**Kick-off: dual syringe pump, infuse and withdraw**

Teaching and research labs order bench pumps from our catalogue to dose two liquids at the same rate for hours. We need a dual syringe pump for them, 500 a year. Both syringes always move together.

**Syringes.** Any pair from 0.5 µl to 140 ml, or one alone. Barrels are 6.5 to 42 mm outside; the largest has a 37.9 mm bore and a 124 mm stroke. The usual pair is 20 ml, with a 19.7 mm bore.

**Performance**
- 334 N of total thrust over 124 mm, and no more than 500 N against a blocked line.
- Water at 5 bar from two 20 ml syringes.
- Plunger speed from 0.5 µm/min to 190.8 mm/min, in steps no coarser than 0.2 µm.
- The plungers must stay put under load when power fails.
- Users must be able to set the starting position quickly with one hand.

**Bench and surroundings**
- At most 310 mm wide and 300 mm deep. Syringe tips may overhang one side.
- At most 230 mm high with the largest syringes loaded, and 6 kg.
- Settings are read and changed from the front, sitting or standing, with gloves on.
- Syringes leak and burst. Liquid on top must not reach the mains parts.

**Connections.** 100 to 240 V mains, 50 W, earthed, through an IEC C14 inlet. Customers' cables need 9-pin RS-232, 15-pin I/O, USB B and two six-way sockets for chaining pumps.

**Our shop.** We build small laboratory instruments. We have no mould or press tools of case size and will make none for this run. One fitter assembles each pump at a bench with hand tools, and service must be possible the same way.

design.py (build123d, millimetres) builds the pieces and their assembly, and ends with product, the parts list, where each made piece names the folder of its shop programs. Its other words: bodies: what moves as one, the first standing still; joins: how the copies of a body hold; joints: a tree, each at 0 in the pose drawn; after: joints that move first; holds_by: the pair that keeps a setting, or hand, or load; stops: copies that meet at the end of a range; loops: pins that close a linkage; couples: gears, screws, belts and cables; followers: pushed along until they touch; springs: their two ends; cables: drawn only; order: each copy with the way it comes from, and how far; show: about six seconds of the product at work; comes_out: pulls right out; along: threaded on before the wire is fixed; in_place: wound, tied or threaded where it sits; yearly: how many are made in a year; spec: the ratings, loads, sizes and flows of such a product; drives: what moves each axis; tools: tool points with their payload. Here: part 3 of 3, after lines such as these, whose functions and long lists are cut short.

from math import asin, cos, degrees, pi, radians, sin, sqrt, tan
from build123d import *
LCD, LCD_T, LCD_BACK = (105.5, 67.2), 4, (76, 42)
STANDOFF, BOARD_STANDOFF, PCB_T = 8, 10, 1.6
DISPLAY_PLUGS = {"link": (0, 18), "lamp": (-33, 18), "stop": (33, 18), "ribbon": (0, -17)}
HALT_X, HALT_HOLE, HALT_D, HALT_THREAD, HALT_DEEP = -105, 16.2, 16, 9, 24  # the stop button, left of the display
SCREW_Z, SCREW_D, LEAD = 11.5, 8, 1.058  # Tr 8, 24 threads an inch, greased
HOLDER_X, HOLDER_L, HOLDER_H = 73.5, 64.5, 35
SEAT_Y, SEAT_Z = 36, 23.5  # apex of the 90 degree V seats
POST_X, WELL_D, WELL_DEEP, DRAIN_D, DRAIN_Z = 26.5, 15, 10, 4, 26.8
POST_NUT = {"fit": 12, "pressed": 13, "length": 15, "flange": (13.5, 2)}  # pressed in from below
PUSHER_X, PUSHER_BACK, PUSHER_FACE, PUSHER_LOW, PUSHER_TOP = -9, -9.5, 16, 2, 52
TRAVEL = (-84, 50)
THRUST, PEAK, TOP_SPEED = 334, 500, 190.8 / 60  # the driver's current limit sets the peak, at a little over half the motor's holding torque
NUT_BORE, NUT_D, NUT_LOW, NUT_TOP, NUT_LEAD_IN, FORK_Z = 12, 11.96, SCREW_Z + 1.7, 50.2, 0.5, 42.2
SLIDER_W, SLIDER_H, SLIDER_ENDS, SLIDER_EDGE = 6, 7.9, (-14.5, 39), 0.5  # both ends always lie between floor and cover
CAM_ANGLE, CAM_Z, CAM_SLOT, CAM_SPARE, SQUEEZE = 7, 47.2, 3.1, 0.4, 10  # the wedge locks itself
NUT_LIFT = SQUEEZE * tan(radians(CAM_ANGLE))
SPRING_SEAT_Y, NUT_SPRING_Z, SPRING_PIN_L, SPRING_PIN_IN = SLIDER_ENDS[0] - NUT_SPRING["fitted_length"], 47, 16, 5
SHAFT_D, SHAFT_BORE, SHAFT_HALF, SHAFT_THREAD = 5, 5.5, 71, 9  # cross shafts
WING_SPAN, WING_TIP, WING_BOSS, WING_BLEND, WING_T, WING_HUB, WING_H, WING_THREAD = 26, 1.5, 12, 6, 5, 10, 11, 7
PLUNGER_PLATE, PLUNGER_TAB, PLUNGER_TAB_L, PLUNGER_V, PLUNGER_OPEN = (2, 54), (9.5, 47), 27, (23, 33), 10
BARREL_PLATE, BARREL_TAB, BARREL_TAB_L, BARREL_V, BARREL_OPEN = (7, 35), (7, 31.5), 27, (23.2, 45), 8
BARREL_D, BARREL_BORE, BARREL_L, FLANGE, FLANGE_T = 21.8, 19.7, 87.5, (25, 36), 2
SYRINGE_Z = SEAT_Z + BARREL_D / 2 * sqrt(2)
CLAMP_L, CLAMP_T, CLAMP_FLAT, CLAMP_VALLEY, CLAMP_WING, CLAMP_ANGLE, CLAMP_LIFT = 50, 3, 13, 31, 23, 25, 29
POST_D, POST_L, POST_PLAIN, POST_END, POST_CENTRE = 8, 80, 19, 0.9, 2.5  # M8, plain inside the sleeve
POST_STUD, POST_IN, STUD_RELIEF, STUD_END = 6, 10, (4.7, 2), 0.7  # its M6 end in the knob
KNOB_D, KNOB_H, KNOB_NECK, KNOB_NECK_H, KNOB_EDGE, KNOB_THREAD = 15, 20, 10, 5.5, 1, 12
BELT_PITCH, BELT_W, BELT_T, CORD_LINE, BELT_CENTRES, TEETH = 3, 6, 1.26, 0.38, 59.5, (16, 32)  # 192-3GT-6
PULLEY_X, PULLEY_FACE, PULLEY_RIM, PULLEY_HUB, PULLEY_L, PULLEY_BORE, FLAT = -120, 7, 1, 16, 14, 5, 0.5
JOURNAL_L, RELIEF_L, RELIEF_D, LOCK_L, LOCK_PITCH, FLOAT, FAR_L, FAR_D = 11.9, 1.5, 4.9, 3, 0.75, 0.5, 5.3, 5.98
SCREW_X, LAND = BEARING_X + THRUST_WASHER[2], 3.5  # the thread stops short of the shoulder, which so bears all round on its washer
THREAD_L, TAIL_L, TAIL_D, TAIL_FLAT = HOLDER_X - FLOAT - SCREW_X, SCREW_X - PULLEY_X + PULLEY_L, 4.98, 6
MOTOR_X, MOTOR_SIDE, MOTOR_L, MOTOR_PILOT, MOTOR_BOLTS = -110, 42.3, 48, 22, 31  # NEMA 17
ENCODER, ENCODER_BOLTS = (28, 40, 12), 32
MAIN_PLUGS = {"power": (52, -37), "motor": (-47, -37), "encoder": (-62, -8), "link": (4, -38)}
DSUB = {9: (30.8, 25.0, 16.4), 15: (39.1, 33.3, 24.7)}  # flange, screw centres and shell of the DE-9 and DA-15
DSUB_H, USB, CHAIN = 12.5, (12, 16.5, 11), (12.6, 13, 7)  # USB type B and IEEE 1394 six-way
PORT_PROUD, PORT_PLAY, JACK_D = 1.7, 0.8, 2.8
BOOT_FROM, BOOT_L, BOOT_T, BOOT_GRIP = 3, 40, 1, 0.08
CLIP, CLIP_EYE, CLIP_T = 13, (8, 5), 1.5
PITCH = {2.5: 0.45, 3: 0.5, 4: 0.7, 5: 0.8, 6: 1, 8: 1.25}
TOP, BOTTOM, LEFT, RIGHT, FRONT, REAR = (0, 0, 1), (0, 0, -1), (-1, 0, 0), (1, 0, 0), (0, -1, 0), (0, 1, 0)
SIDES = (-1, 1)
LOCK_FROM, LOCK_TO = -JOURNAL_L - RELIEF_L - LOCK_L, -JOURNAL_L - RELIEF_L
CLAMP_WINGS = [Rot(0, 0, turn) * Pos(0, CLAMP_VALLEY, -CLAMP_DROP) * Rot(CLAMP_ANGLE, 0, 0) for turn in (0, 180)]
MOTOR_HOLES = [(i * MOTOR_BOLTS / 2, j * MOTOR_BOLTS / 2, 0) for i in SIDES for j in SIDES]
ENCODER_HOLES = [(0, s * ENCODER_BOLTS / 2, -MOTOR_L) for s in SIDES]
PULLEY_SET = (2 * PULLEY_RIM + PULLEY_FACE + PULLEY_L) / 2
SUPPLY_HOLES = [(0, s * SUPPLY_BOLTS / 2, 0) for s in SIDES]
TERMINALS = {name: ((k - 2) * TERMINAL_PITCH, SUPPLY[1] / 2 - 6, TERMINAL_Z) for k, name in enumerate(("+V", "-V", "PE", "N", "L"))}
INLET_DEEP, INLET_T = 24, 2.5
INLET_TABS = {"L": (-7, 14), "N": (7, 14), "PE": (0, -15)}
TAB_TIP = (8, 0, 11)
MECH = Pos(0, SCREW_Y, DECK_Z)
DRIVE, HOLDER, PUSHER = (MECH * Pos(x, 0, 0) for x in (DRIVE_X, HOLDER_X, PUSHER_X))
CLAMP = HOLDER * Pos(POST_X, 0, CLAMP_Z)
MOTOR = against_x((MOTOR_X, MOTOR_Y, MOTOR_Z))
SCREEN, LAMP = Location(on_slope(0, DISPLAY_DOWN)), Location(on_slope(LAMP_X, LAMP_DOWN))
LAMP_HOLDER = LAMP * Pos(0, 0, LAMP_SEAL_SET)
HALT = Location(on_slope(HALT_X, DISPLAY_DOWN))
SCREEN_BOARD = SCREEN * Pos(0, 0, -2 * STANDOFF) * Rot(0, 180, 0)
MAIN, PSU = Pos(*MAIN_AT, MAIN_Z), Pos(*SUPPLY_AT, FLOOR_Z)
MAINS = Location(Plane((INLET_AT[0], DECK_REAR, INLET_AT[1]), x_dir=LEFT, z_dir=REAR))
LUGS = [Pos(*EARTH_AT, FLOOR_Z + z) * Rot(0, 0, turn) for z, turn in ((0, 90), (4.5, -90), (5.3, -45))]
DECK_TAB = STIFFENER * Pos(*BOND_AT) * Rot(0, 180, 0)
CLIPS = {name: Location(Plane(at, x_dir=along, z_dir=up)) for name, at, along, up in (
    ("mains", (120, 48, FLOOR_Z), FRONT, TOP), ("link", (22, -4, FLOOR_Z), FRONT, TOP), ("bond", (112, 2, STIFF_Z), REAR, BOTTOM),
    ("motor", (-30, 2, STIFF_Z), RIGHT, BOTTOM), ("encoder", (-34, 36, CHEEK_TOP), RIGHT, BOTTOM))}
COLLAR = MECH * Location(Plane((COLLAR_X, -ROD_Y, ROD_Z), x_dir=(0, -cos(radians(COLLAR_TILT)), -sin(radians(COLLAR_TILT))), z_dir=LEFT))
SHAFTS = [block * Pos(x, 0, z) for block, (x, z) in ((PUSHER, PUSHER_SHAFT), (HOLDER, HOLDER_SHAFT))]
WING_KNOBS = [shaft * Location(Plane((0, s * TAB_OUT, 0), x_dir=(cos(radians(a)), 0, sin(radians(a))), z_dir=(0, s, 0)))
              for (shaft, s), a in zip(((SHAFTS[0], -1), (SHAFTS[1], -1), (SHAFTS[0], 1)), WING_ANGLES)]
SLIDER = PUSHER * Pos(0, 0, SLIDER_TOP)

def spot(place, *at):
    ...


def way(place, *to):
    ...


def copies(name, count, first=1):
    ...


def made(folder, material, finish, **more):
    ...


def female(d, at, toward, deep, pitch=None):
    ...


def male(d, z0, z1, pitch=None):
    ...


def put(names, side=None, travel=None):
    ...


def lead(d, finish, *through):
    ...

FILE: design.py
ALU, STAINLESS, STAINLESS_304, STEEL, BRONZE = "aluminium 6061-T6", "stainless steel 303", "stainless steel 304", "steel DC01", "phosphor bronze"
SILVER, BLACK, GREY = "#d4d3d6 paint", "#1f2224 anodised aluminium", "#8e8f96 anodised aluminium"
STRONG_STEEL, BLACK_ZINC = "structural steel S355", "#1f2224 zinc steel"
STEPPER = "stepper motor NEMA 17 x 48, 1.8 deg, 1.5 A, 0.45 N m, with rear shaft"
OPTICAL = "optical kit encoder 5 V, 200 lines, 5 mm bore"
SYRINGE = "syringe 20 ml, Luer lock"
ANGULAR = "angular-contact ball bearing 706A, 6 x 17 x 6, 30 deg, one of a matched back-to-back pair, greased"
OUT_OF_SCREEN, INTO_CASE = way(SCREEN, 0, 0, 1), way(SCREEN, 0, 0, -1)
SCREW_AXIS = spot(MECH, SCREW_X, 0, SCREW_Z)
LOCKS = ["plunger lock", "barrel lock", "rear plunger lock"]
LOOSE = 180
PLUG_TOP = PCB_T + 8


def terminal(name):
    """Where a lead goes in under the cover."""
    return spot(PSU * Pos(0, 3, -0.4), *TERMINALS[name])


def clipped(name, aside=0):
    return [(spot(CLIPS[name], s * CLIP / 2, aside, CLIP_T + CLIP_EYE[1] / 2), way(CLIPS[name], 1, 0, 0)) for s in SIDES]


def main_plug(name, dx=0):
    return spot(MAIN, MAIN_PLUGS[name][0] + dx, MAIN_PLUGS[name][1], PLUG_TOP)


def display_plug(name, dx=0, high=PLUG_TOP):
    return spot(SCREEN_BOARD, DISPLAY_PLUGS[name][0] + dx, DISPLAY_PLUGS[name][1], high)


def from_inlet(name):
    return [(spot(MAINS, *INLET_TABS[name], z), FRONT) for z in (-INLET_DEEP - 7, -BOOT_FROM - BOOT_L)]


product = {
    "name": "Dual syringe pump",
    "yearly": 500,
    "pieces": {
        "Chassis": made("chassis", STEEL, SILVER),
        "Cover": made("cover", STEEL, SILVER),
        "Left cheek": made("left_cheek", STEEL, SILVER),
        "Right cheek": made("right_cheek", STEEL, SILVER),
        "Belt rim": made("belt_rim", "rubber EPDM", "black rubber"),
        "Stiffener": made("stiffener", ALU, "aluminium"),
        "Post cup": made("post_cup", STAINLESS, "stainless steel"),
        "Motor plate": made("motor_plate", STEEL, "zinc steel"),
        "Bezel": made("bezel", "ABS", "#212622 plastic"),
        "Gasket": made("gasket", "foam", "black foam"),
        "Display bracket": made("display_bracket", STEEL, "zinc steel"),
        "Main board": made("main_board", "FR4", "green plastic"),
        "Display board": made("display_board", "FR4", "green plastic"),
        "Drive block": made("drive_block", ALU, BLACK),
        "Belt cover": made("belt_cover", "aluminium 5052-H32", BLACK),
        "Bearing retainer": made("bearing_retainer", STAINLESS_304, "stainless steel"),
        "Holder": made("holder", ALU, BLACK),
        "Holder gasket": made("holder_gasket", "foam", "black foam"),
        "Drive gasket": made("drive_gasket", "foam", "black foam"),
        "Post nut": made("post_nut", BRONZE, "bronze", threads=[female(POST_D, (0, 0, POST_NUT["length"]), BOTTOM, POST_NUT["length"] + POST_NUT["flange"][1])]),
        "Guide rod": made("guide_rod", "stainless steel 420", "stainless steel"),
        "Lead screw": made("lead_screw", STAINLESS_304, "stainless steel", threads=[male(SCREW_D, LAND, THREAD_L, LEAD), male(6, LOCK_FROM, LOCK_TO, LOCK_PITCH)]),
        "Pusher": made("pusher", ALU, BLACK),
        "Screw bush": made("screw_bush", BRONZE, "bronze"),
        "Half nut": made("half_nut", BRONZE, "bronze", threads=[female(SCREW_D, (NUT_D / 2, 0, SCREW_Z), LEFT, NUT_D, LEAD)]),
        "Slider": made("slider", "brass C360", "brass"),
        "Spring seat": made("spring_seat", ALU, "aluminium"),
        "Nut spring": made("nut_spring", "spring steel", "steel"),
        "Slide cover": made("slide_cover", STAINLESS_304, "stainless steel"),
        "Handle": made("handle", ALU, GREY),
        "Plunger bracket": made("plunger_bracket", STRONG_STEEL, BLACK_ZINC),
        "Barrel bracket": made("barrel_bracket", STRONG_STEEL, BLACK_ZINC),
        "Cross shaft": made("cross_shaft", STAINLESS, "stainless steel", threads=[male(SHAFT_D, s * SHAFT_HALF, s * (SHAFT_HALF - SHAFT_THREAD)) for s in SIDES]),
        "Shaft bush": made("shaft_bush", STAINLESS, "stainless steel"),
        "Wing knob": made("wing_knob", "brass C360", "nickel", threads=[female(SHAFT_D, (0, 0, 0), TOP, WING_THREAD)]),
        "Stop collar": made("stop_collar", STAINLESS, "stainless steel"),
        "Clamp": made("clamp", "aluminium 5052-H32", "#a3a2aa anodised aluminium"),
        "Wear plate": made("wear_plate", "aluminium 5052-H32", BLACK),
        "Clamp sleeve": made("clamp_sleeve", BRONZE, "bronze"),
        "Pad": made("pad", "rubber EPDM", "black rubber"),
        "Clamp knob": made("clamp_knob", STAINLESS, "stainless steel", threads=[female(POST_STUD, (0, 0, 0), TOP, KNOB_THREAD)]),
        "Clamp post": made("clamp_post", "stainless steel 17-4 PH H900", "stainless steel", threads=[male(POST_D, -POST_L, -POST_PLAIN), male(POST_STUD, STUD_RELIEF[1], POST_IN)]),
        "Lift spring": made("lift_spring", STAINLESS_304, "stainless steel"),

        "Display": {"bought": "4.3 inch 480 x 272 TFT touch module with SPI controller, 3.3 V 0.8 W", "finish": "#eef1fa plastic", "material": "glass", "grams": 85},
        "Lamp holder": {"bought": "panel holder for a 3 mm LED, M5 x 0.5", "finish": "black plastic", "grams": 0.2, "threads": [male(5, 0, -5.5, 0.5)]},
        "Lamp seal": {"bought": "sealing washer 5 x 6.5 x 0.5", "finish": "black rubber", "material": "rubber EPDM", "grams": 0.01},
        "Run lamp": {"bought": "LED 3", "finish": "#dfe8df plastic"},
        "Stop button": {"bought": "latching emergency-stop button M16 x 1, 30 mm mushroom head, one opening contact, IP65 with panel seal",
                        "finish": "red plastic", "grams": 20, "threads": [male(HALT_D, 0, -HALT_THREAD, 1)]},
        "Button nut": {"bought": "panel nut M16 x 1, 3 thick", "finish": "steel", "grams": 3.4, "threads": [female(HALT_D, (0, 0, 0), TOP, 3, 1)]},
        "Supply": {"bought": "enclosed power supply 100-240 V AC to 24 V 2.2 A 50 W, with terminal cover", "finish": "aluminium", "grams": 230,
                   "threads": [female(3, at, TOP, 4) for at in SUPPLY_HOLES]},
        "Mains inlet": {"bought": "IEC C14 mains inlet 250 V with 0.5 A fuse and two-pole rocker switch", "finish": "black plastic", "grams": 30},
        "Earth lug": {"bought": "crimp ring terminal M4", "finish": "tin", "material": "copper", "grams": 1},
        "Earth tab": {"bought": "right-angle blade terminal 6.3 x 0.8, M4", "finish": "tin", "material": "brass C260", "grams": 1},
        "Inlet boot": {"bought": "insulating boot for a 27 x 47 inlet module", "finish": "black plastic", "material": "PVC", "grams": 9},
        "Cable clip": {"bought": "adhesive cable clip 13 x 13", "finish": "white plastic", "material": "PA6", "grams": 0.6},
        "IO socket": {"bought": "D-sub 15 socket, right angle", "finish": "steel", "grams": 12,
                      "threads": [female(JACK_D, (s * DSUB[15][1] / 2, 0, DSUB_H / 2), FRONT, 6, 0.635) for s in SIDES]},
        "Serial socket": {"bought": "D-sub 9 socket, right angle", "finish": "steel", "grams": 9,
                          "threads": [female(JACK_D, (s * DSUB[9][1] / 2, 0, DSUB_H / 2), FRONT, 6, 0.635) for s in SIDES]},
        "USB socket": {"bought": "USB type B socket, right angle", "finish": "steel", "grams": 4},
        "Chain socket": {"bought": "IEEE 1394 six-way socket, right angle", "finish": "steel", "grams": 3},
        "Jack screw": {"bought": "D-sub jack screw 4-40 x 5", "finish": "nickel", "grams": 0.7, "threads": [male(JACK_D, 0, -5, 0.635)]},
        "Motor stator": {"bought": STEPPER, "finish": "dark grey paint", "grams": 290,
                         "threads": [female(3, at, BOTTOM, 4.5) for at in MOTOR_HOLES] + [female(3, at, TOP, 5) for at in ENCODER_HOLES]},
        "Motor rotor": {"bought": STEPPER, "finish": "steel", "grams": 75},
        "Encoder": {"bought": OPTICAL, "finish": "black plastic", "grams": 12},
        "Encoder disc": {"bought": OPTICAL, "finish": "aluminium", "grams": 2},
        **{name: {"bought": f"timing pulley 3GT, {teeth} teeth, 5 mm bore, {rims}", "finish": "aluminium", "material": ALU,
                  "threads": [female(3, (PULLEY_HUB / 2, 0, PULLEY_SET), LEFT, (PULLEY_HUB - PULLEY_BORE) / 2)]}
           for name, teeth, rims in zip(("Motor pulley", "Screw pulley"), TEETH, ("one flange", "two flanges"))},
        "Belt": {"bought": "timing belt 192-3GT-6", "finish": "black rubber", "material": "rubber", "grams": 3},
        **{f"Thrust bearing {ring}": {"bought": ANGULAR, "finish": "steel", "grams": grams} for ring, grams in (("inner", 2), ("outer", 4))},
        "Thrust washer": {"bought": "hardened support washer DIN 988 S 6 x 12 x 1.2", "finish": "steel", "grams": 0.8},
        "Rod bush": {"bought": "PTFE-lined wrapped plain bush ISO 3547 6 x 8 x 10, bronze back", "finish": "bronze", "material": BRONZE, "grams": 1.8},
        "Foot": {"bought": "screw-on rubber foot 18 x 7 with steel washer", "finish": "grey rubber", "material": "rubber", "grams": 2},
        "Syringe barrel": {"bought": SYRINGE, "finish": "clear", "material": "PP", "grams": 7},
        "Syringe plunger": {"bought": SYRINGE, "finish": "#dadbe2 plastic", "material": "PP", "grams": 5},
        "Syringe stopper": {"bought": SYRINGE, "finish": "black rubber", "material": "rubber", "grams": 2},

        **{name: {"bought": "countersunk screw M3 x 8, small head", "finish": "stainless steel", "grams": 0.4, "threads": [male(3, -1.2, -8)]}
           for name in ("Handle screw", "Belt cover screw", "Retainer screw")},
        "Handle spacer": {"bought": "small washer ISO 7092 3.2 x 6", "finish": "stainless steel", "grams": 0.1},
        "Bearing shim": {"bought": "outer-ring shim 14 x 17, chosen from 0.1 to 0.4 thick", "finish": "steel", "grams": 0.06},
        "Guide pin": {"bought": "ISO4026 M3x8", "finish": "blackened steel"},
        **{name: {"bought": size, "finish": "stainless steel"} for size, names in {
            "ISO7380 M3x8": ["Inlet screw", "Slide cover screw"],
            "ISO7380 M3x6": ["Display screw", "Board screw", "Motor screw", "Case screw"], "ISO7380 M3x4": ["Supply screw"],
            "ISO7380 M4x8": ["Foot screw"], "ISO7380 M4x6": ["Lip screw"], "ISO4762 M4x16": ["Block screw"], "ISO4762 M4x8": ["Plate screw"],
            "ISO4762 M3x20": ["Rod end screw"], "ISO4762 M3x16": ["Encoder screw"], "ISO4762 M3x12": ["Slider screw"],
            "ISO4026 M3x5": ["Pulley screw", "Bush screw"], "ISO4026 M3x12": ["Stop screw"], "ISO4026 M4x6": ["Rod screw", "Shaft screw"],
            "ISO7089 M4": ["Plate washer"], "ISO7089 M5": ["Shaft washer"], "DIN137 M4": ["Earth lock washer"],
            "ISO4032 M4": ["Earth nut"], "ISO4035 M5": ["Shaft nut"],
            "ISO4035 M6x0.75": ["Lock nut"], "ISO4035 M5x0.5": ["Lamp nut"],
            "ISO2338 3x16": ["Spring pin"], "ISO2338 3x14": ["Dowel"], "ISO2338 3x10": ["Cam pin"],
            "CLINCH M3": ["Clinch nut M3"], "CLINCH M4": ["Clinch nut M4"], "STANDOFF M3x8": ["Standoff"], "STANDOFF M3x10": ["Board standoff"],
            "STUD M4x12": ["Earth stud"], "STUD M4x15": ["Deck stud"],
            "BEARING 686": ["End bearing inner", "End bearing outer"]}.items() for name in names},
        "Collar screw": {"bought": "ISO4762 M2.5x6", "finish": "blackened steel"},  # grade 12.9
    },
    "bodies": {
        "frame": ["Chassis-1"],
        "pusher": ["Pusher-1", *copies("Rod bush", 4), "Screw bush-1", "Nut spring-1", "Spring seat-1", "Slide cover-1", *copies("Slide cover screw", 4),
                   "Handle-1", "Handle screw-1", *copies("Guide pin", 2), "Cross shaft-1", "Shaft screw-1", *copies("Shaft bush", 2), "Bush screw-1", "Stop screw-1",
                   *copies("Syringe plunger", 2), *copies("Syringe stopper", 2)],  # the plungers are only gripped by their bracket
        "lead screw": ["Lead screw-1", "Thrust washer-1", *copies("Thrust bearing inner", 2), "End bearing inner-1", "Lock nut-1", "Screw pulley-1", "Pulley screw-2"],
        "rotor": ["Motor rotor-1", "Motor pulley-1", "Pulley screw-1", "Encoder disc-1"],
        "release": ["Slider-1", "Spring pin-1", "Handle-2", "Handle spacer-1", "Slider screw-1"],
        "half nut": ["Half nut-1", "Cam pin-1"],
        "plunger bracket": ["Plunger bracket-1"],
        "barrel bracket": ["Barrel bracket-1"],
        **{name: [knob] for name, knob in zip(LOCKS, copies("Wing knob", 3))},
        "collar": ["Stop collar-1", "Collar screw-1"],
        "clamp": ["Clamp-1", "Wear plate-1", "Clamp sleeve-1", *copies("Pad", 2)],
        "clamp knob": ["Clamp knob-1", "Clamp post-1"],
    },
    "joins": [
        ["Left cheek-1", "Cover-1", "weld"], ["Right cheek-1", "Cover-1", "weld"],  # TIG corner seams from outside, dressed before the powder
        *[[n, "Cover-1", "press"] for n in copies("Clinch nut M4", 3) + copies("Standoff", 4) + ["Deck stud-1"]],
        *[[n, "Left cheek-1", "press"] for n in copies("Clinch nut M3", 2)], *[[n, "Right cheek-1", "press"] for n in copies("Clinch nut M3", 2, 3)],
        *[[n, "Chassis-1", "press"] for n in copies("Clinch nut M4", 2, 4) + copies("Clinch nut M3", 2, 5) + copies("Board standoff", 5) + ["Earth stud-1"]],
        *[[n, "Display bracket-1", "press"] for n in copies("Standoff", 4, 5)],
        *[[a, b, "glue"] for a, b in (  # adhesive backs
            ("Bezel-1", "Cover-1"), ("Gasket-1", "Cover-1"), ("Belt rim-1", "Cover-1"), ("Holder gasket-1", "Holder-1"),
            ("Drive gasket-1", "Drive block-1"), ("Drive gasket-2", "Drive block-1"),
            *zip(copies("Cable clip", 5), ("Chassis-1", "Chassis-1", "Stiffener-1", "Stiffener-1", "Cover-1")))],
        ["Run lamp-1", "Lamp holder-1", "press"], ["Inlet boot-1", "Mains inlet-1", "press"],
        *[[n, "Main board-1", "solder"] for n in ("IO socket-1", "Serial socket-1", "USB socket-1", *copies("Chain socket", 2))],
        *[[n, "Drive block-1", "press"] for n in copies("Dowel", 2)],
        *[[n, "Holder-1", "press"] for n in copies("Dowel", 2, 3) + copies("Shaft bush", 2, 3) + ["End bearing outer-1", "Post nut-1"]],
        *[[n, "Pusher-1", "press"] for n in copies("Rod bush", 4) + copies("Shaft bush", 2)],
        ["Cam pin-1", "Half nut-1", "press"], ["Spring pin-1", "Slider-1", "press"], ["Encoder disc-1", "Motor rotor-1", "press"],
        ["Wear plate-1", "Clamp-1", "glue"], *[[n, "Clamp-1", "snap"] for n in copies("Pad", 2)],
        ["Clamp sleeve-1", "Wear plate-1", "press"], ["Clamp sleeve-1", "Clamp-1", "press"], ["Post cup-1", "Stiffener-1", "press"],
        *[[a, b, "glue"] for a, b in (  # thread locker
            ("Clamp post-1", "Clamp knob-1"), ("Lock nut-1", "Lead screw-1"), ("Pulley screw-1", "Motor pulley-1"), ("Pulley screw-2", "Screw pulley-1"),
            ("Shaft screw-1", "Pusher-1"), ("Shaft screw-2", "Holder-1"), ("Shaft nut-1", "Cross shaft-2"))],
        *[[n, "Pusher-1", "glue"] for n in ("Bush screw-1", "Stop screw-1", *copies("Guide pin", 2))],  # weak thread locker, which a key undoes
    ],
    "joints": [
        {"name": "pusher", "type": "slide", "on": "frame", "moves": "pusher", "at": spot(PUSHER, 0, 0, SCREW_Z), "axis": RIGHT, "range": TRAVEL,
         "after": {"collar": TRAVEL[1]}},
        {"name": "lead screw", "type": "hinge", "on": "frame", "moves": "lead screw", "at": SCREW_AXIS, "axis": RIGHT},
        {"name": "motor", "type": "hinge", "on": "frame", "moves": "rotor", "at": spot(MOTOR, 0, 0, 0), "axis": RIGHT},
        {"name": "release", "type": "slide", "on": "pusher", "moves": "release", "at": spot(SLIDER, 0, 0, 0), "axis": FRONT, "range": [0, SQUEEZE]},
        {"name": "half nut", "type": "slide", "on": "pusher", "moves": "half nut", "at": spot(PUSHER, 0, 0, CAM_Z), "axis": TOP, "range": [0, NUT_LIFT]},
        {"name": "plunger bracket", "type": "slide", "on": "pusher", "moves": "plunger bracket", "at": spot(SHAFTS[0], 0, 0, 0), "axis": RIGHT,
         "range": [0, PLUNGER_OPEN], "after": {"collar": TRAVEL[1], LOCKS[0]: LOOSE}, "holds_by": ["Wing knob-1", "Plunger bracket-1"]},
        {"name": "barrel bracket", "type": "slide", "on": "frame", "moves": "barrel bracket", "at": spot(SHAFTS[1], 0, 0, 0), "axis": LEFT,
         "range": [0, BARREL_OPEN], "after": {LOCKS[1]: LOOSE}, "holds_by": ["Wing knob-2", "Barrel bracket-1"]},
        *[{"name": name, "type": "screw", "on": on, "moves": name, "at": spot(place, 0, 0, 0), "axis": way(place, 0, 0, 1), "pitch": PITCH[SHAFT_D],
           "range": [0, 7 * 360], "comes_out": True}
          for name, on, place in zip(LOCKS, ("pusher", "frame", "pusher"), WING_KNOBS)],
        {"name": "collar", "type": "slide", "on": "frame", "moves": "collar", "at": spot(COLLAR, 0, 0, 0), "axis": RIGHT, "range": [0, TRAVEL[1] + 1.5],
         "holds_by": ["Stop collar-1", "Guide rod-1"]},
        # The barrels stop knob and clamp at 0; on the thinnest syringes both go 19 mm lower
        {"name": "clamp knob", "type": "screw", "on": "frame", "moves": "clamp knob", "at": spot(CLAMP, 0, 0, 0), "axis": TOP, "pitch": PITCH[POST_D],
         "range": [0, 34 * 360], "comes_out": True},
        {"name": "clamp", "type": "slide", "on": "frame", "moves": "clamp", "at": spot(CLAMP, 0, 0, 0), "axis": TOP, "range": [0, CLAMP_LIFT]},
    ],
    "stops": [
        {"joint": "release", "at": 0, "between": ["Slider-1", "Stop screw-1"]},
        {"joint": "release", "at": SQUEEZE, "between": ["Handle-2", "Slide cover-1"]},
    ],
    "loops": [{"between": ["release", "half nut"], "type": "slot", "at": spot(PUSHER, 0, 0, CAM_Z), "axis": RIGHT,
               "along": [0, cos(radians(CAM_ANGLE)), sin(radians(CAM_ANGLE))]}],
    "couples": [
        # The motor drives the screw, and the screw the pusher; with the handles squeezed the pusher slides free of it
        {"follows": "lead screw", "drive": "pusher", "ratio": -360 / LEAD, "between": ["Lead screw-1", "Half nut-1"]},
        {"follows": "motor", "drive": "lead screw", "between": ["Motor pulley-1", "Screw pulley-1"], "belt": "Belt-1"},
    ],
    "followers": [{"joint": "clamp", "between": ["Clamp sleeve-1", "Clamp knob-1"], "toward": 1}],
    "springs": [
        {"copy": "Nut spring-1", "from": ["pusher", spot(PUSHER, 0, SPRING_SEAT_Y, NUT_SPRING_Z)], "to": ["release", spot(PUSHER, 0, SLIDER_ENDS[0], NUT_SPRING_Z)]},
        {"copy": "Lift spring-1", "from": ["frame", spot(HOLDER, POST_X, 0, HOLDER_H - WELL_DEEP)], "to": ["clamp", spot(CLAMP, 0, 0, -CLAMP_T)]},
    ],
    "drives": [{"joint": "pusher", "by": ["Motor stator-1", "Motor rotor-1"], "rated": THRUST, "peak": PEAK, "speed": TOP_SPEED}],
    "tools": [{"on": "Pusher-1", "at": spot(PUSHER, PUSHER_FACE, 0, SYRINGE_Z), "payload_kg": 0.4}],
    # Mains, 100-240 V at 0.5 A: C14 inlet, fuse and two-pole switch to the supply. Earth goes to the chassis stud, and on to the supply
    # and, by a push-on receptacle, to the tab on the stud that is clinched in the cover's bare steel.
    # 24 V 2.2 A from the supply to J1 of the main board: stepper driver (1.5 A a phase, J2 to the motor) and the 5 V regulator.
    # 5 V 0.5 A: encoder (J3), TTL port, and over the link (J4) the display board. 3.3 V: processor and ports; on the display board, display and tilt sensor.
    # The display board drives the buzzer and the run lamp. The screen's stop key disables the driver; the rocker cuts all power.
    # The driver's 24 V passes through the stop button's opening contact, over two cores of the link and the display board.
    # After a stall the controller backs the screw off by a turn, which takes the load off the half nut.
    # The four leads between chassis and top all plug in, and lie in clipped loops that let the top lift 100 mm and be laid back.
    "cables": [
        lead(2.2, "brown plastic", *from_inlet("L"), ((119, 69, 38), BOTTOM), *clipped("mains", 2), (terminal("L"), FRONT)),
        lead(2.2, "blue plastic", *from_inlet("N"), ((112, 69, 38), (0.3, 0, -1)), *clipped("mains", -2), (terminal("N"), FRONT)),
        lead(2.2, "green plastic", *from_inlet("PE"), ((99, 73, 31), LEFT), ((90, 83, 30), REAR), ((90, 93, 20), BOTTOM),
             (spot(LUGS[0], 15, 0, 2), FRONT)),
        lead(2.2, "green plastic", (spot(LUGS[1], 15, 0, 2), FRONT), (terminal("PE"), FRONT)),
        lead(1.8, "red plastic", (terminal("+V"), REAR), ((71, 28, 32), (-0.3, 0, 1)), ((66, 36, 41), REAR), (main_plug("power", -2), BOTTOM)),
        lead(1.8, "black plastic", (terminal("-V"), REAR), ((79, 28, 32), (-0.4, 0, 1)), ((71, 36, 41), REAR), (main_plug("power", 2), BOTTOM)),
        lead(2.2, "green plastic", (spot(LUGS[2], 15, 0, 2), way(LUGS[2], 1, 0, 0)), ((111, 35, 30), TOP), ((110, 18, 45), FRONT), ((88, -8, 44), LEFT),
             ((58, 6, 46), REAR), ((76, 18, 54), RIGHT), ((104, -4, 56), (0.6, -1, 0)), ((112, -17, 67), TOP), *clipped("bond"),
             ((110, 18, 68), BOTTOM), ((108, 27, 59), REAR), (spot(DECK_TAB, *TAB_TIP), TOP)),
        lead(3.5, "grey plastic", (spot(MOTOR, 0, MOTOR_SIDE / 2 + 5, 5 - MOTOR_L), FRONT), ((-64, -13, 64), (0.2, 0, 1)), *clipped("motor"), ((-2, -2, 56), (0, -0.3, -1)),
             ((-20, -13, 20), LEFT), ((-37, 2, 16), (-0.3, 1, 0)), ((-37, 18, 31), TOP), ((-34, 31, 44), REAR), (main_plug("motor"), BOTTOM)),
        lead(2.5, "black plastic", (spot(MOTOR, -ENCODER[0] / 2 - 4, 0, -MOTOR_L - ENCODER[2] / 2), TOP), *clipped("encoder"), ((-8, 44, 70), (1, 0.6, -0.6)),
             ((16, 72, 62), REAR), ((-4, 102, 56), LEFT), ((-40, 94, 50), (-0.5, -1, -0.5)), (main_plug("encoder"), BOTTOM)),
        lead(4, "grey plastic", (main_plug("link"), TOP), ((19, 30, 40), FRONT), ((20, 16.5, 26), (0, -0.15, -1)), *clipped("link"), ((0, -56, 12), LEFT), ((-30, -36, 13), REAR),
             ((-12, -18, 22), (1, 0, 0.6)), (display_plug("link"), OUT_OF_SCREEN)),
        *[lead(1.2, finish, (spot(LAMP_HOLDER, 1.25 * s, 0, -7.5), INTO_CASE), ((78, -20 - s, 54 - s), LEFT), ((48, -22 - s, 41 - s), (-1, -0.3, -0.3)),
               (display_plug("lamp", -s), OUT_OF_SCREEN)) for s, finish in zip(SIDES, ("red plastic", "black plastic"))],
        *[lead(1.2, "red plastic", (spot(HALT, 2.5 * s, 0, -HALT_DEEP - 4), INTO_CASE), ((-70, -38, 27 + s), RIGHT),
               (display_plug("stop", s), OUT_OF_SCREEN)) for s in SIDES],
        lead(0.3, "#c98a2b plastic", (spot(SCREEN, 0, -LCD_BACK[1] / 2, -STANDOFF - 2.5), way(SCREEN, 0, -1, 0)),
             (spot(SCREEN, 0, -30, -14.5), INTO_CASE), (display_plug("ribbon", 0, PCB_T + 1), way(SCREEN, 0, 1, 0))),
    ],
    "order": [
        put("Chassis-1"),
        put(copies("Clinch nut M4", 2, 4), TOP, 10), put(copies("Clinch nut M3", 2, 5), FRONT, 10),
        put([*copies("Board standoff", 5), "Earth stud-1"], BOTTOM, 20),
        put(copies("Foot", 2, 3), BOTTOM, 10), put(copies("Foot screw", 2, 3), BOTTOM, 15),
        *[put(f"Earth {part}", TOP, 20) for part in ("lug-1", "lock washer-1", "nut-1", "lug-2", "lug-3", "lock washer-2", "nut-2")],
        put("Supply-1", TOP, 90), put(copies("Supply screw", 2), BOTTOM, 10),
        {"group": "main board", "steps": [put("Main board-1"), put(["IO socket-1", "Serial socket-1", "USB socket-1", *copies("Chain socket", 2)], TOP, 20)]},
        {"put": ["@main board"], "path": [[0, -8, 0], [0, 0, 90]]},
        put(copies("Jack screw", 4), REAR, 12), put(copies("Board screw", 5, 5), TOP, 15),
        put("Mains inlet-1", REAR, 40), put(copies("Inlet screw", 2), REAR, 15), put("Inlet boot-1", FRONT, 35),
        put(copies("Cable clip", 2), TOP, 15),
        {"group": "top", "steps": [
            put("Cover-1"),
            put(copies("Clinch nut M4", 3), TOP, 5), put(copies("Standoff", 4), OUT_OF_SCREEN, 15), put("Deck stud-1", TOP, 20),
            {"group": "left cheek", "steps": [put("Left cheek-1"), put(copies("Clinch nut M3", 2), FRONT, 10)]},
            {"group": "right cheek", "steps": [put("Right cheek-1"), put(copies("Clinch nut M3", 2, 3), FRONT, 10)]},
            put("@left cheek", LEFT, 20), put("@right cheek", RIGHT, 20),
            put("Belt rim-1", TOP, 10), put("Bezel-1", OUT_OF_SCREEN, 10),
            put("Gasket-1", INTO_CASE, 10), put("Display-1", INTO_CASE, 10),
            {"group": "display board", "steps": [
                put("Display bracket-1"), put(copies("Standoff", 4, 5), OUT_OF_SCREEN, 15),
                put("Display board-1", INTO_CASE, 10), put(copies("Board screw", 4), INTO_CASE, 10)]},
            put("@display board", INTO_CASE, 6), put(copies("Display screw", 4), INTO_CASE, 8),
            put("Lamp seal-1", OUT_OF_SCREEN, 5), put("Lamp holder-1", OUT_OF_SCREEN, 12), put("Lamp nut-1", INTO_CASE, 10), put("Run lamp-1", INTO_CASE, 12),
            put("Stop button-1", OUT_OF_SCREEN, 32), put("Button nut-1", INTO_CASE, 30),
            {"group": "mechanism", "steps": [
                put("Drive block-1"), put(copies("Dowel", 2), BOTTOM, 15), put(copies("Drive gasket", 2), BOTTOM, 10),
                *[put([f"Thrust bearing outer-{k}", f"Thrust bearing inner-{k}"], LEFT, 40) for k in (1, 2)],
                {"group": "screw", "steps": [put("Lead screw-1"), put("Thrust washer-1", LEFT, 35)]},
                put("@screw", RIGHT, 40), put("Lock nut-1", LEFT, 30),
                put("Bearing shim-1", LEFT, 30), put("Bearing retainer-1", LEFT, 30), put(copies("Retainer screw", 4), LEFT, 30),
                put("Screw pulley-1", LEFT, 30), put("Pulley screw-2", BOTTOM, 15),
                put(copies("Guide rod", 2), RIGHT, 20), put(copies("Rod end screw", 2), LEFT, 30),
                {"group": "pusher", "steps": [
                    put("Pusher-1"), put(copies("Rod bush", 2), LEFT, 15), put([*copies("Rod bush", 2, 3), "Screw bush-1"], RIGHT, 30),
                    put("Bush screw-1", BOTTOM, 10), put("Stop screw-1", REAR, 25), put("Shaft bush-1", FRONT, 8), put("Shaft bush-2", REAR, 8),
                    put("Plunger bracket-1", RIGHT, 35), put("Guide pin-1", FRONT, 12), put("Guide pin-2", REAR, 12),
                    put("Cross shaft-1", FRONT, 145), put("Shaft screw-1", TOP, 15), put("Wing knob-1", FRONT, 12), put("Wing knob-3", REAR, 12)]},
                put("@pusher", RIGHT, 165),
                {"group": "collar", "steps": [put("Stop collar-1"), put("Collar screw-1", way(COLLAR, 0, 1, 0), 15)]},
                put("@collar", RIGHT, 135),
                {"group": "holder", "steps": [
                    put("Holder-1"), put(copies("Dowel", 2, 3), BOTTOM, 15), put(["End bearing outer-1", "End bearing inner-1"], LEFT, 20),
                    put("Post nut-1", BOTTOM, 30), put("Holder gasket-1", BOTTOM, 10), put("Shaft bush-3", FRONT, 8), put("Shaft bush-4", REAR, 8),
                    put("Barrel bracket-1", LEFT, 40), put("Cross shaft-2", FRONT, 145), put("Shaft screw-2", TOP, 20),
                    put("Wing knob-2", FRONT, 12), put("Shaft washer-1", REAR, 10), put("Shaft nut-1", REAR, 12)]},
                put("@holder", RIGHT, 80), put(copies("Rod screw", 4), TOP, 12),
                {"group": "release", "steps": [
                    put("Slide cover-1"), put(copies("Handle", 2), TOP, 10), put(["Spring seat-1", "Handle spacer-1"], BOTTOM, 10),
                    put("Handle screw-1", BOTTOM, 15), put("Nut spring-1", REAR, 10),
                    {"group": "slider", "steps": [put("Slider-1"), put("Spring pin-1", FRONT, 10)]},
                    put("@slider", REAR, 25), put("Slider screw-1", BOTTOM, 20), put("Half nut-1", BOTTOM, 15), put("Cam pin-1", LEFT, 15)]},
                put("@release", TOP, 45), put(copies("Slide cover screw", 4), TOP, 12)]},
            put("@mechanism", TOP, 20),
            {"group": "stiffener", "steps": [put("Stiffener-1"), put("Post cup-1", BOTTOM, 10)]},
            put("@stiffener", BOTTOM, 20), put(copies("Block screw", 8), BOTTOM, 25),
            *[put(f"Earth {part}", BOTTOM, 15) for part in ("tab-1", "lock washer-3", "nut-3")],
            {"put": ["Belt-1"], "in_place": "threaded"},  # slack, before the motor is there: through the deck and over the screw's pulley
            {"group": "motor", "steps": [
                put(["Motor stator-1", "Motor rotor-1"]), put(["Encoder-1", "Encoder disc-1"], RIGHT, 15), put(copies("Encoder screw", 2), RIGHT, 22),
                put("Motor plate-1", LEFT, 25), put(copies("Motor screw", 4), LEFT, 12), put("Motor pulley-1", LEFT, 20), put("Pulley screw-1", BOTTOM, 12)]},
            {"put": ["@motor"], "path": [[10, 0, 0], [0, 0, -90]]},  # the open end of its pulley slides into the belt
            put(copies("Plate washer", 2), BOTTOM, 10), put(copies("Plate screw", 2), BOTTOM, 15), put(copies("Cable clip", 3, 3), BOTTOM, 15),
            put("Belt cover-1", LEFT, 10), put(copies("Belt cover screw", 2), LEFT, 12)]},
        put("@top", TOP, 100), put(copies("Case screw", 4), REAR, 12),
        put(copies("Foot", 2), BOTTOM, 10), put([*copies("Foot screw", 2), "Lip screw-1"], BOTTOM, 15),
        # The user lays the syringes in with the brackets open, and then closes them
        *[put([f"Syringe {part}-{k}" for part in ("barrel", "plunger", "stopper")], TOP, 45) for k in (1, 2)],
        put("Lift spring-1", TOP, 40),
        {"group": "clamp", "steps": [put("Clamp-1"), put("Wear plate-1", TOP, 10), put("Clamp sleeve-1", TOP, 25),
                                     *[put(pad, way(place, 0, 0, -1), 12) for pad, place in zip(copies("Pad", 2), CLAMP_WINGS)]]},
        put("@clamp", TOP, 30),
        {"group": "clamp knob", "steps": [put("Clamp knob-1"), put("Clamp post-1", BOTTOM, 15)]},
        put("@clamp knob", TOP, 90),
    ],
    "show": [
        {"move": {"collar": TRAVEL[1]}, "seconds": 0.7},
        {"light": True, "seconds": 0.3},
        {"move": {"pusher": TRAVEL[1]}, "seconds": 2, "steady": True},
        {"move": {"pusher": -22}, "seconds": 2, "steady": True},
        {"move": {"release": SQUEEZE}, "seconds": 0.4},
        {"move": {"release": 0, "clamp knob": 2880}, "seconds": 0.8},
    ],
    "spec": {
        "size": [None, 254, None], "grams": 4900, "volts": 230, "watts": 50,
        "work": [{"drive": "pusher", "by": "motor", "out": "pusher", "travel": 124, "newtons": THRUST, "rated": PEAK}],
        "loads": [{"on": "Pusher-1", "newtons": THRUST, "way": LEFT, "at": spot(PUSHER, PUSHER_FACE, 0, SYRINGE_Z)},
                  {"on": "Holder-1", "newtons": THRUST, "way": RIGHT, "at": spot(HOLDER, 0, 0, SYRINGE_Z - BARREL_D / 2)}],
        "mates": [["Motor plate-1", "NEMA 17"]],
        "flows": [{"of": "water", "bar": 5, "in": spot(HOLDER, BARREL_L - 10, s * SEAT_Y, SYRINGE_Z), "out": spot(HOLDER, BARREL_L + 11, s * SEAT_Y, SYRINGE_Z),
                   "bore": 1.5} for s in SIDES],
    },
}
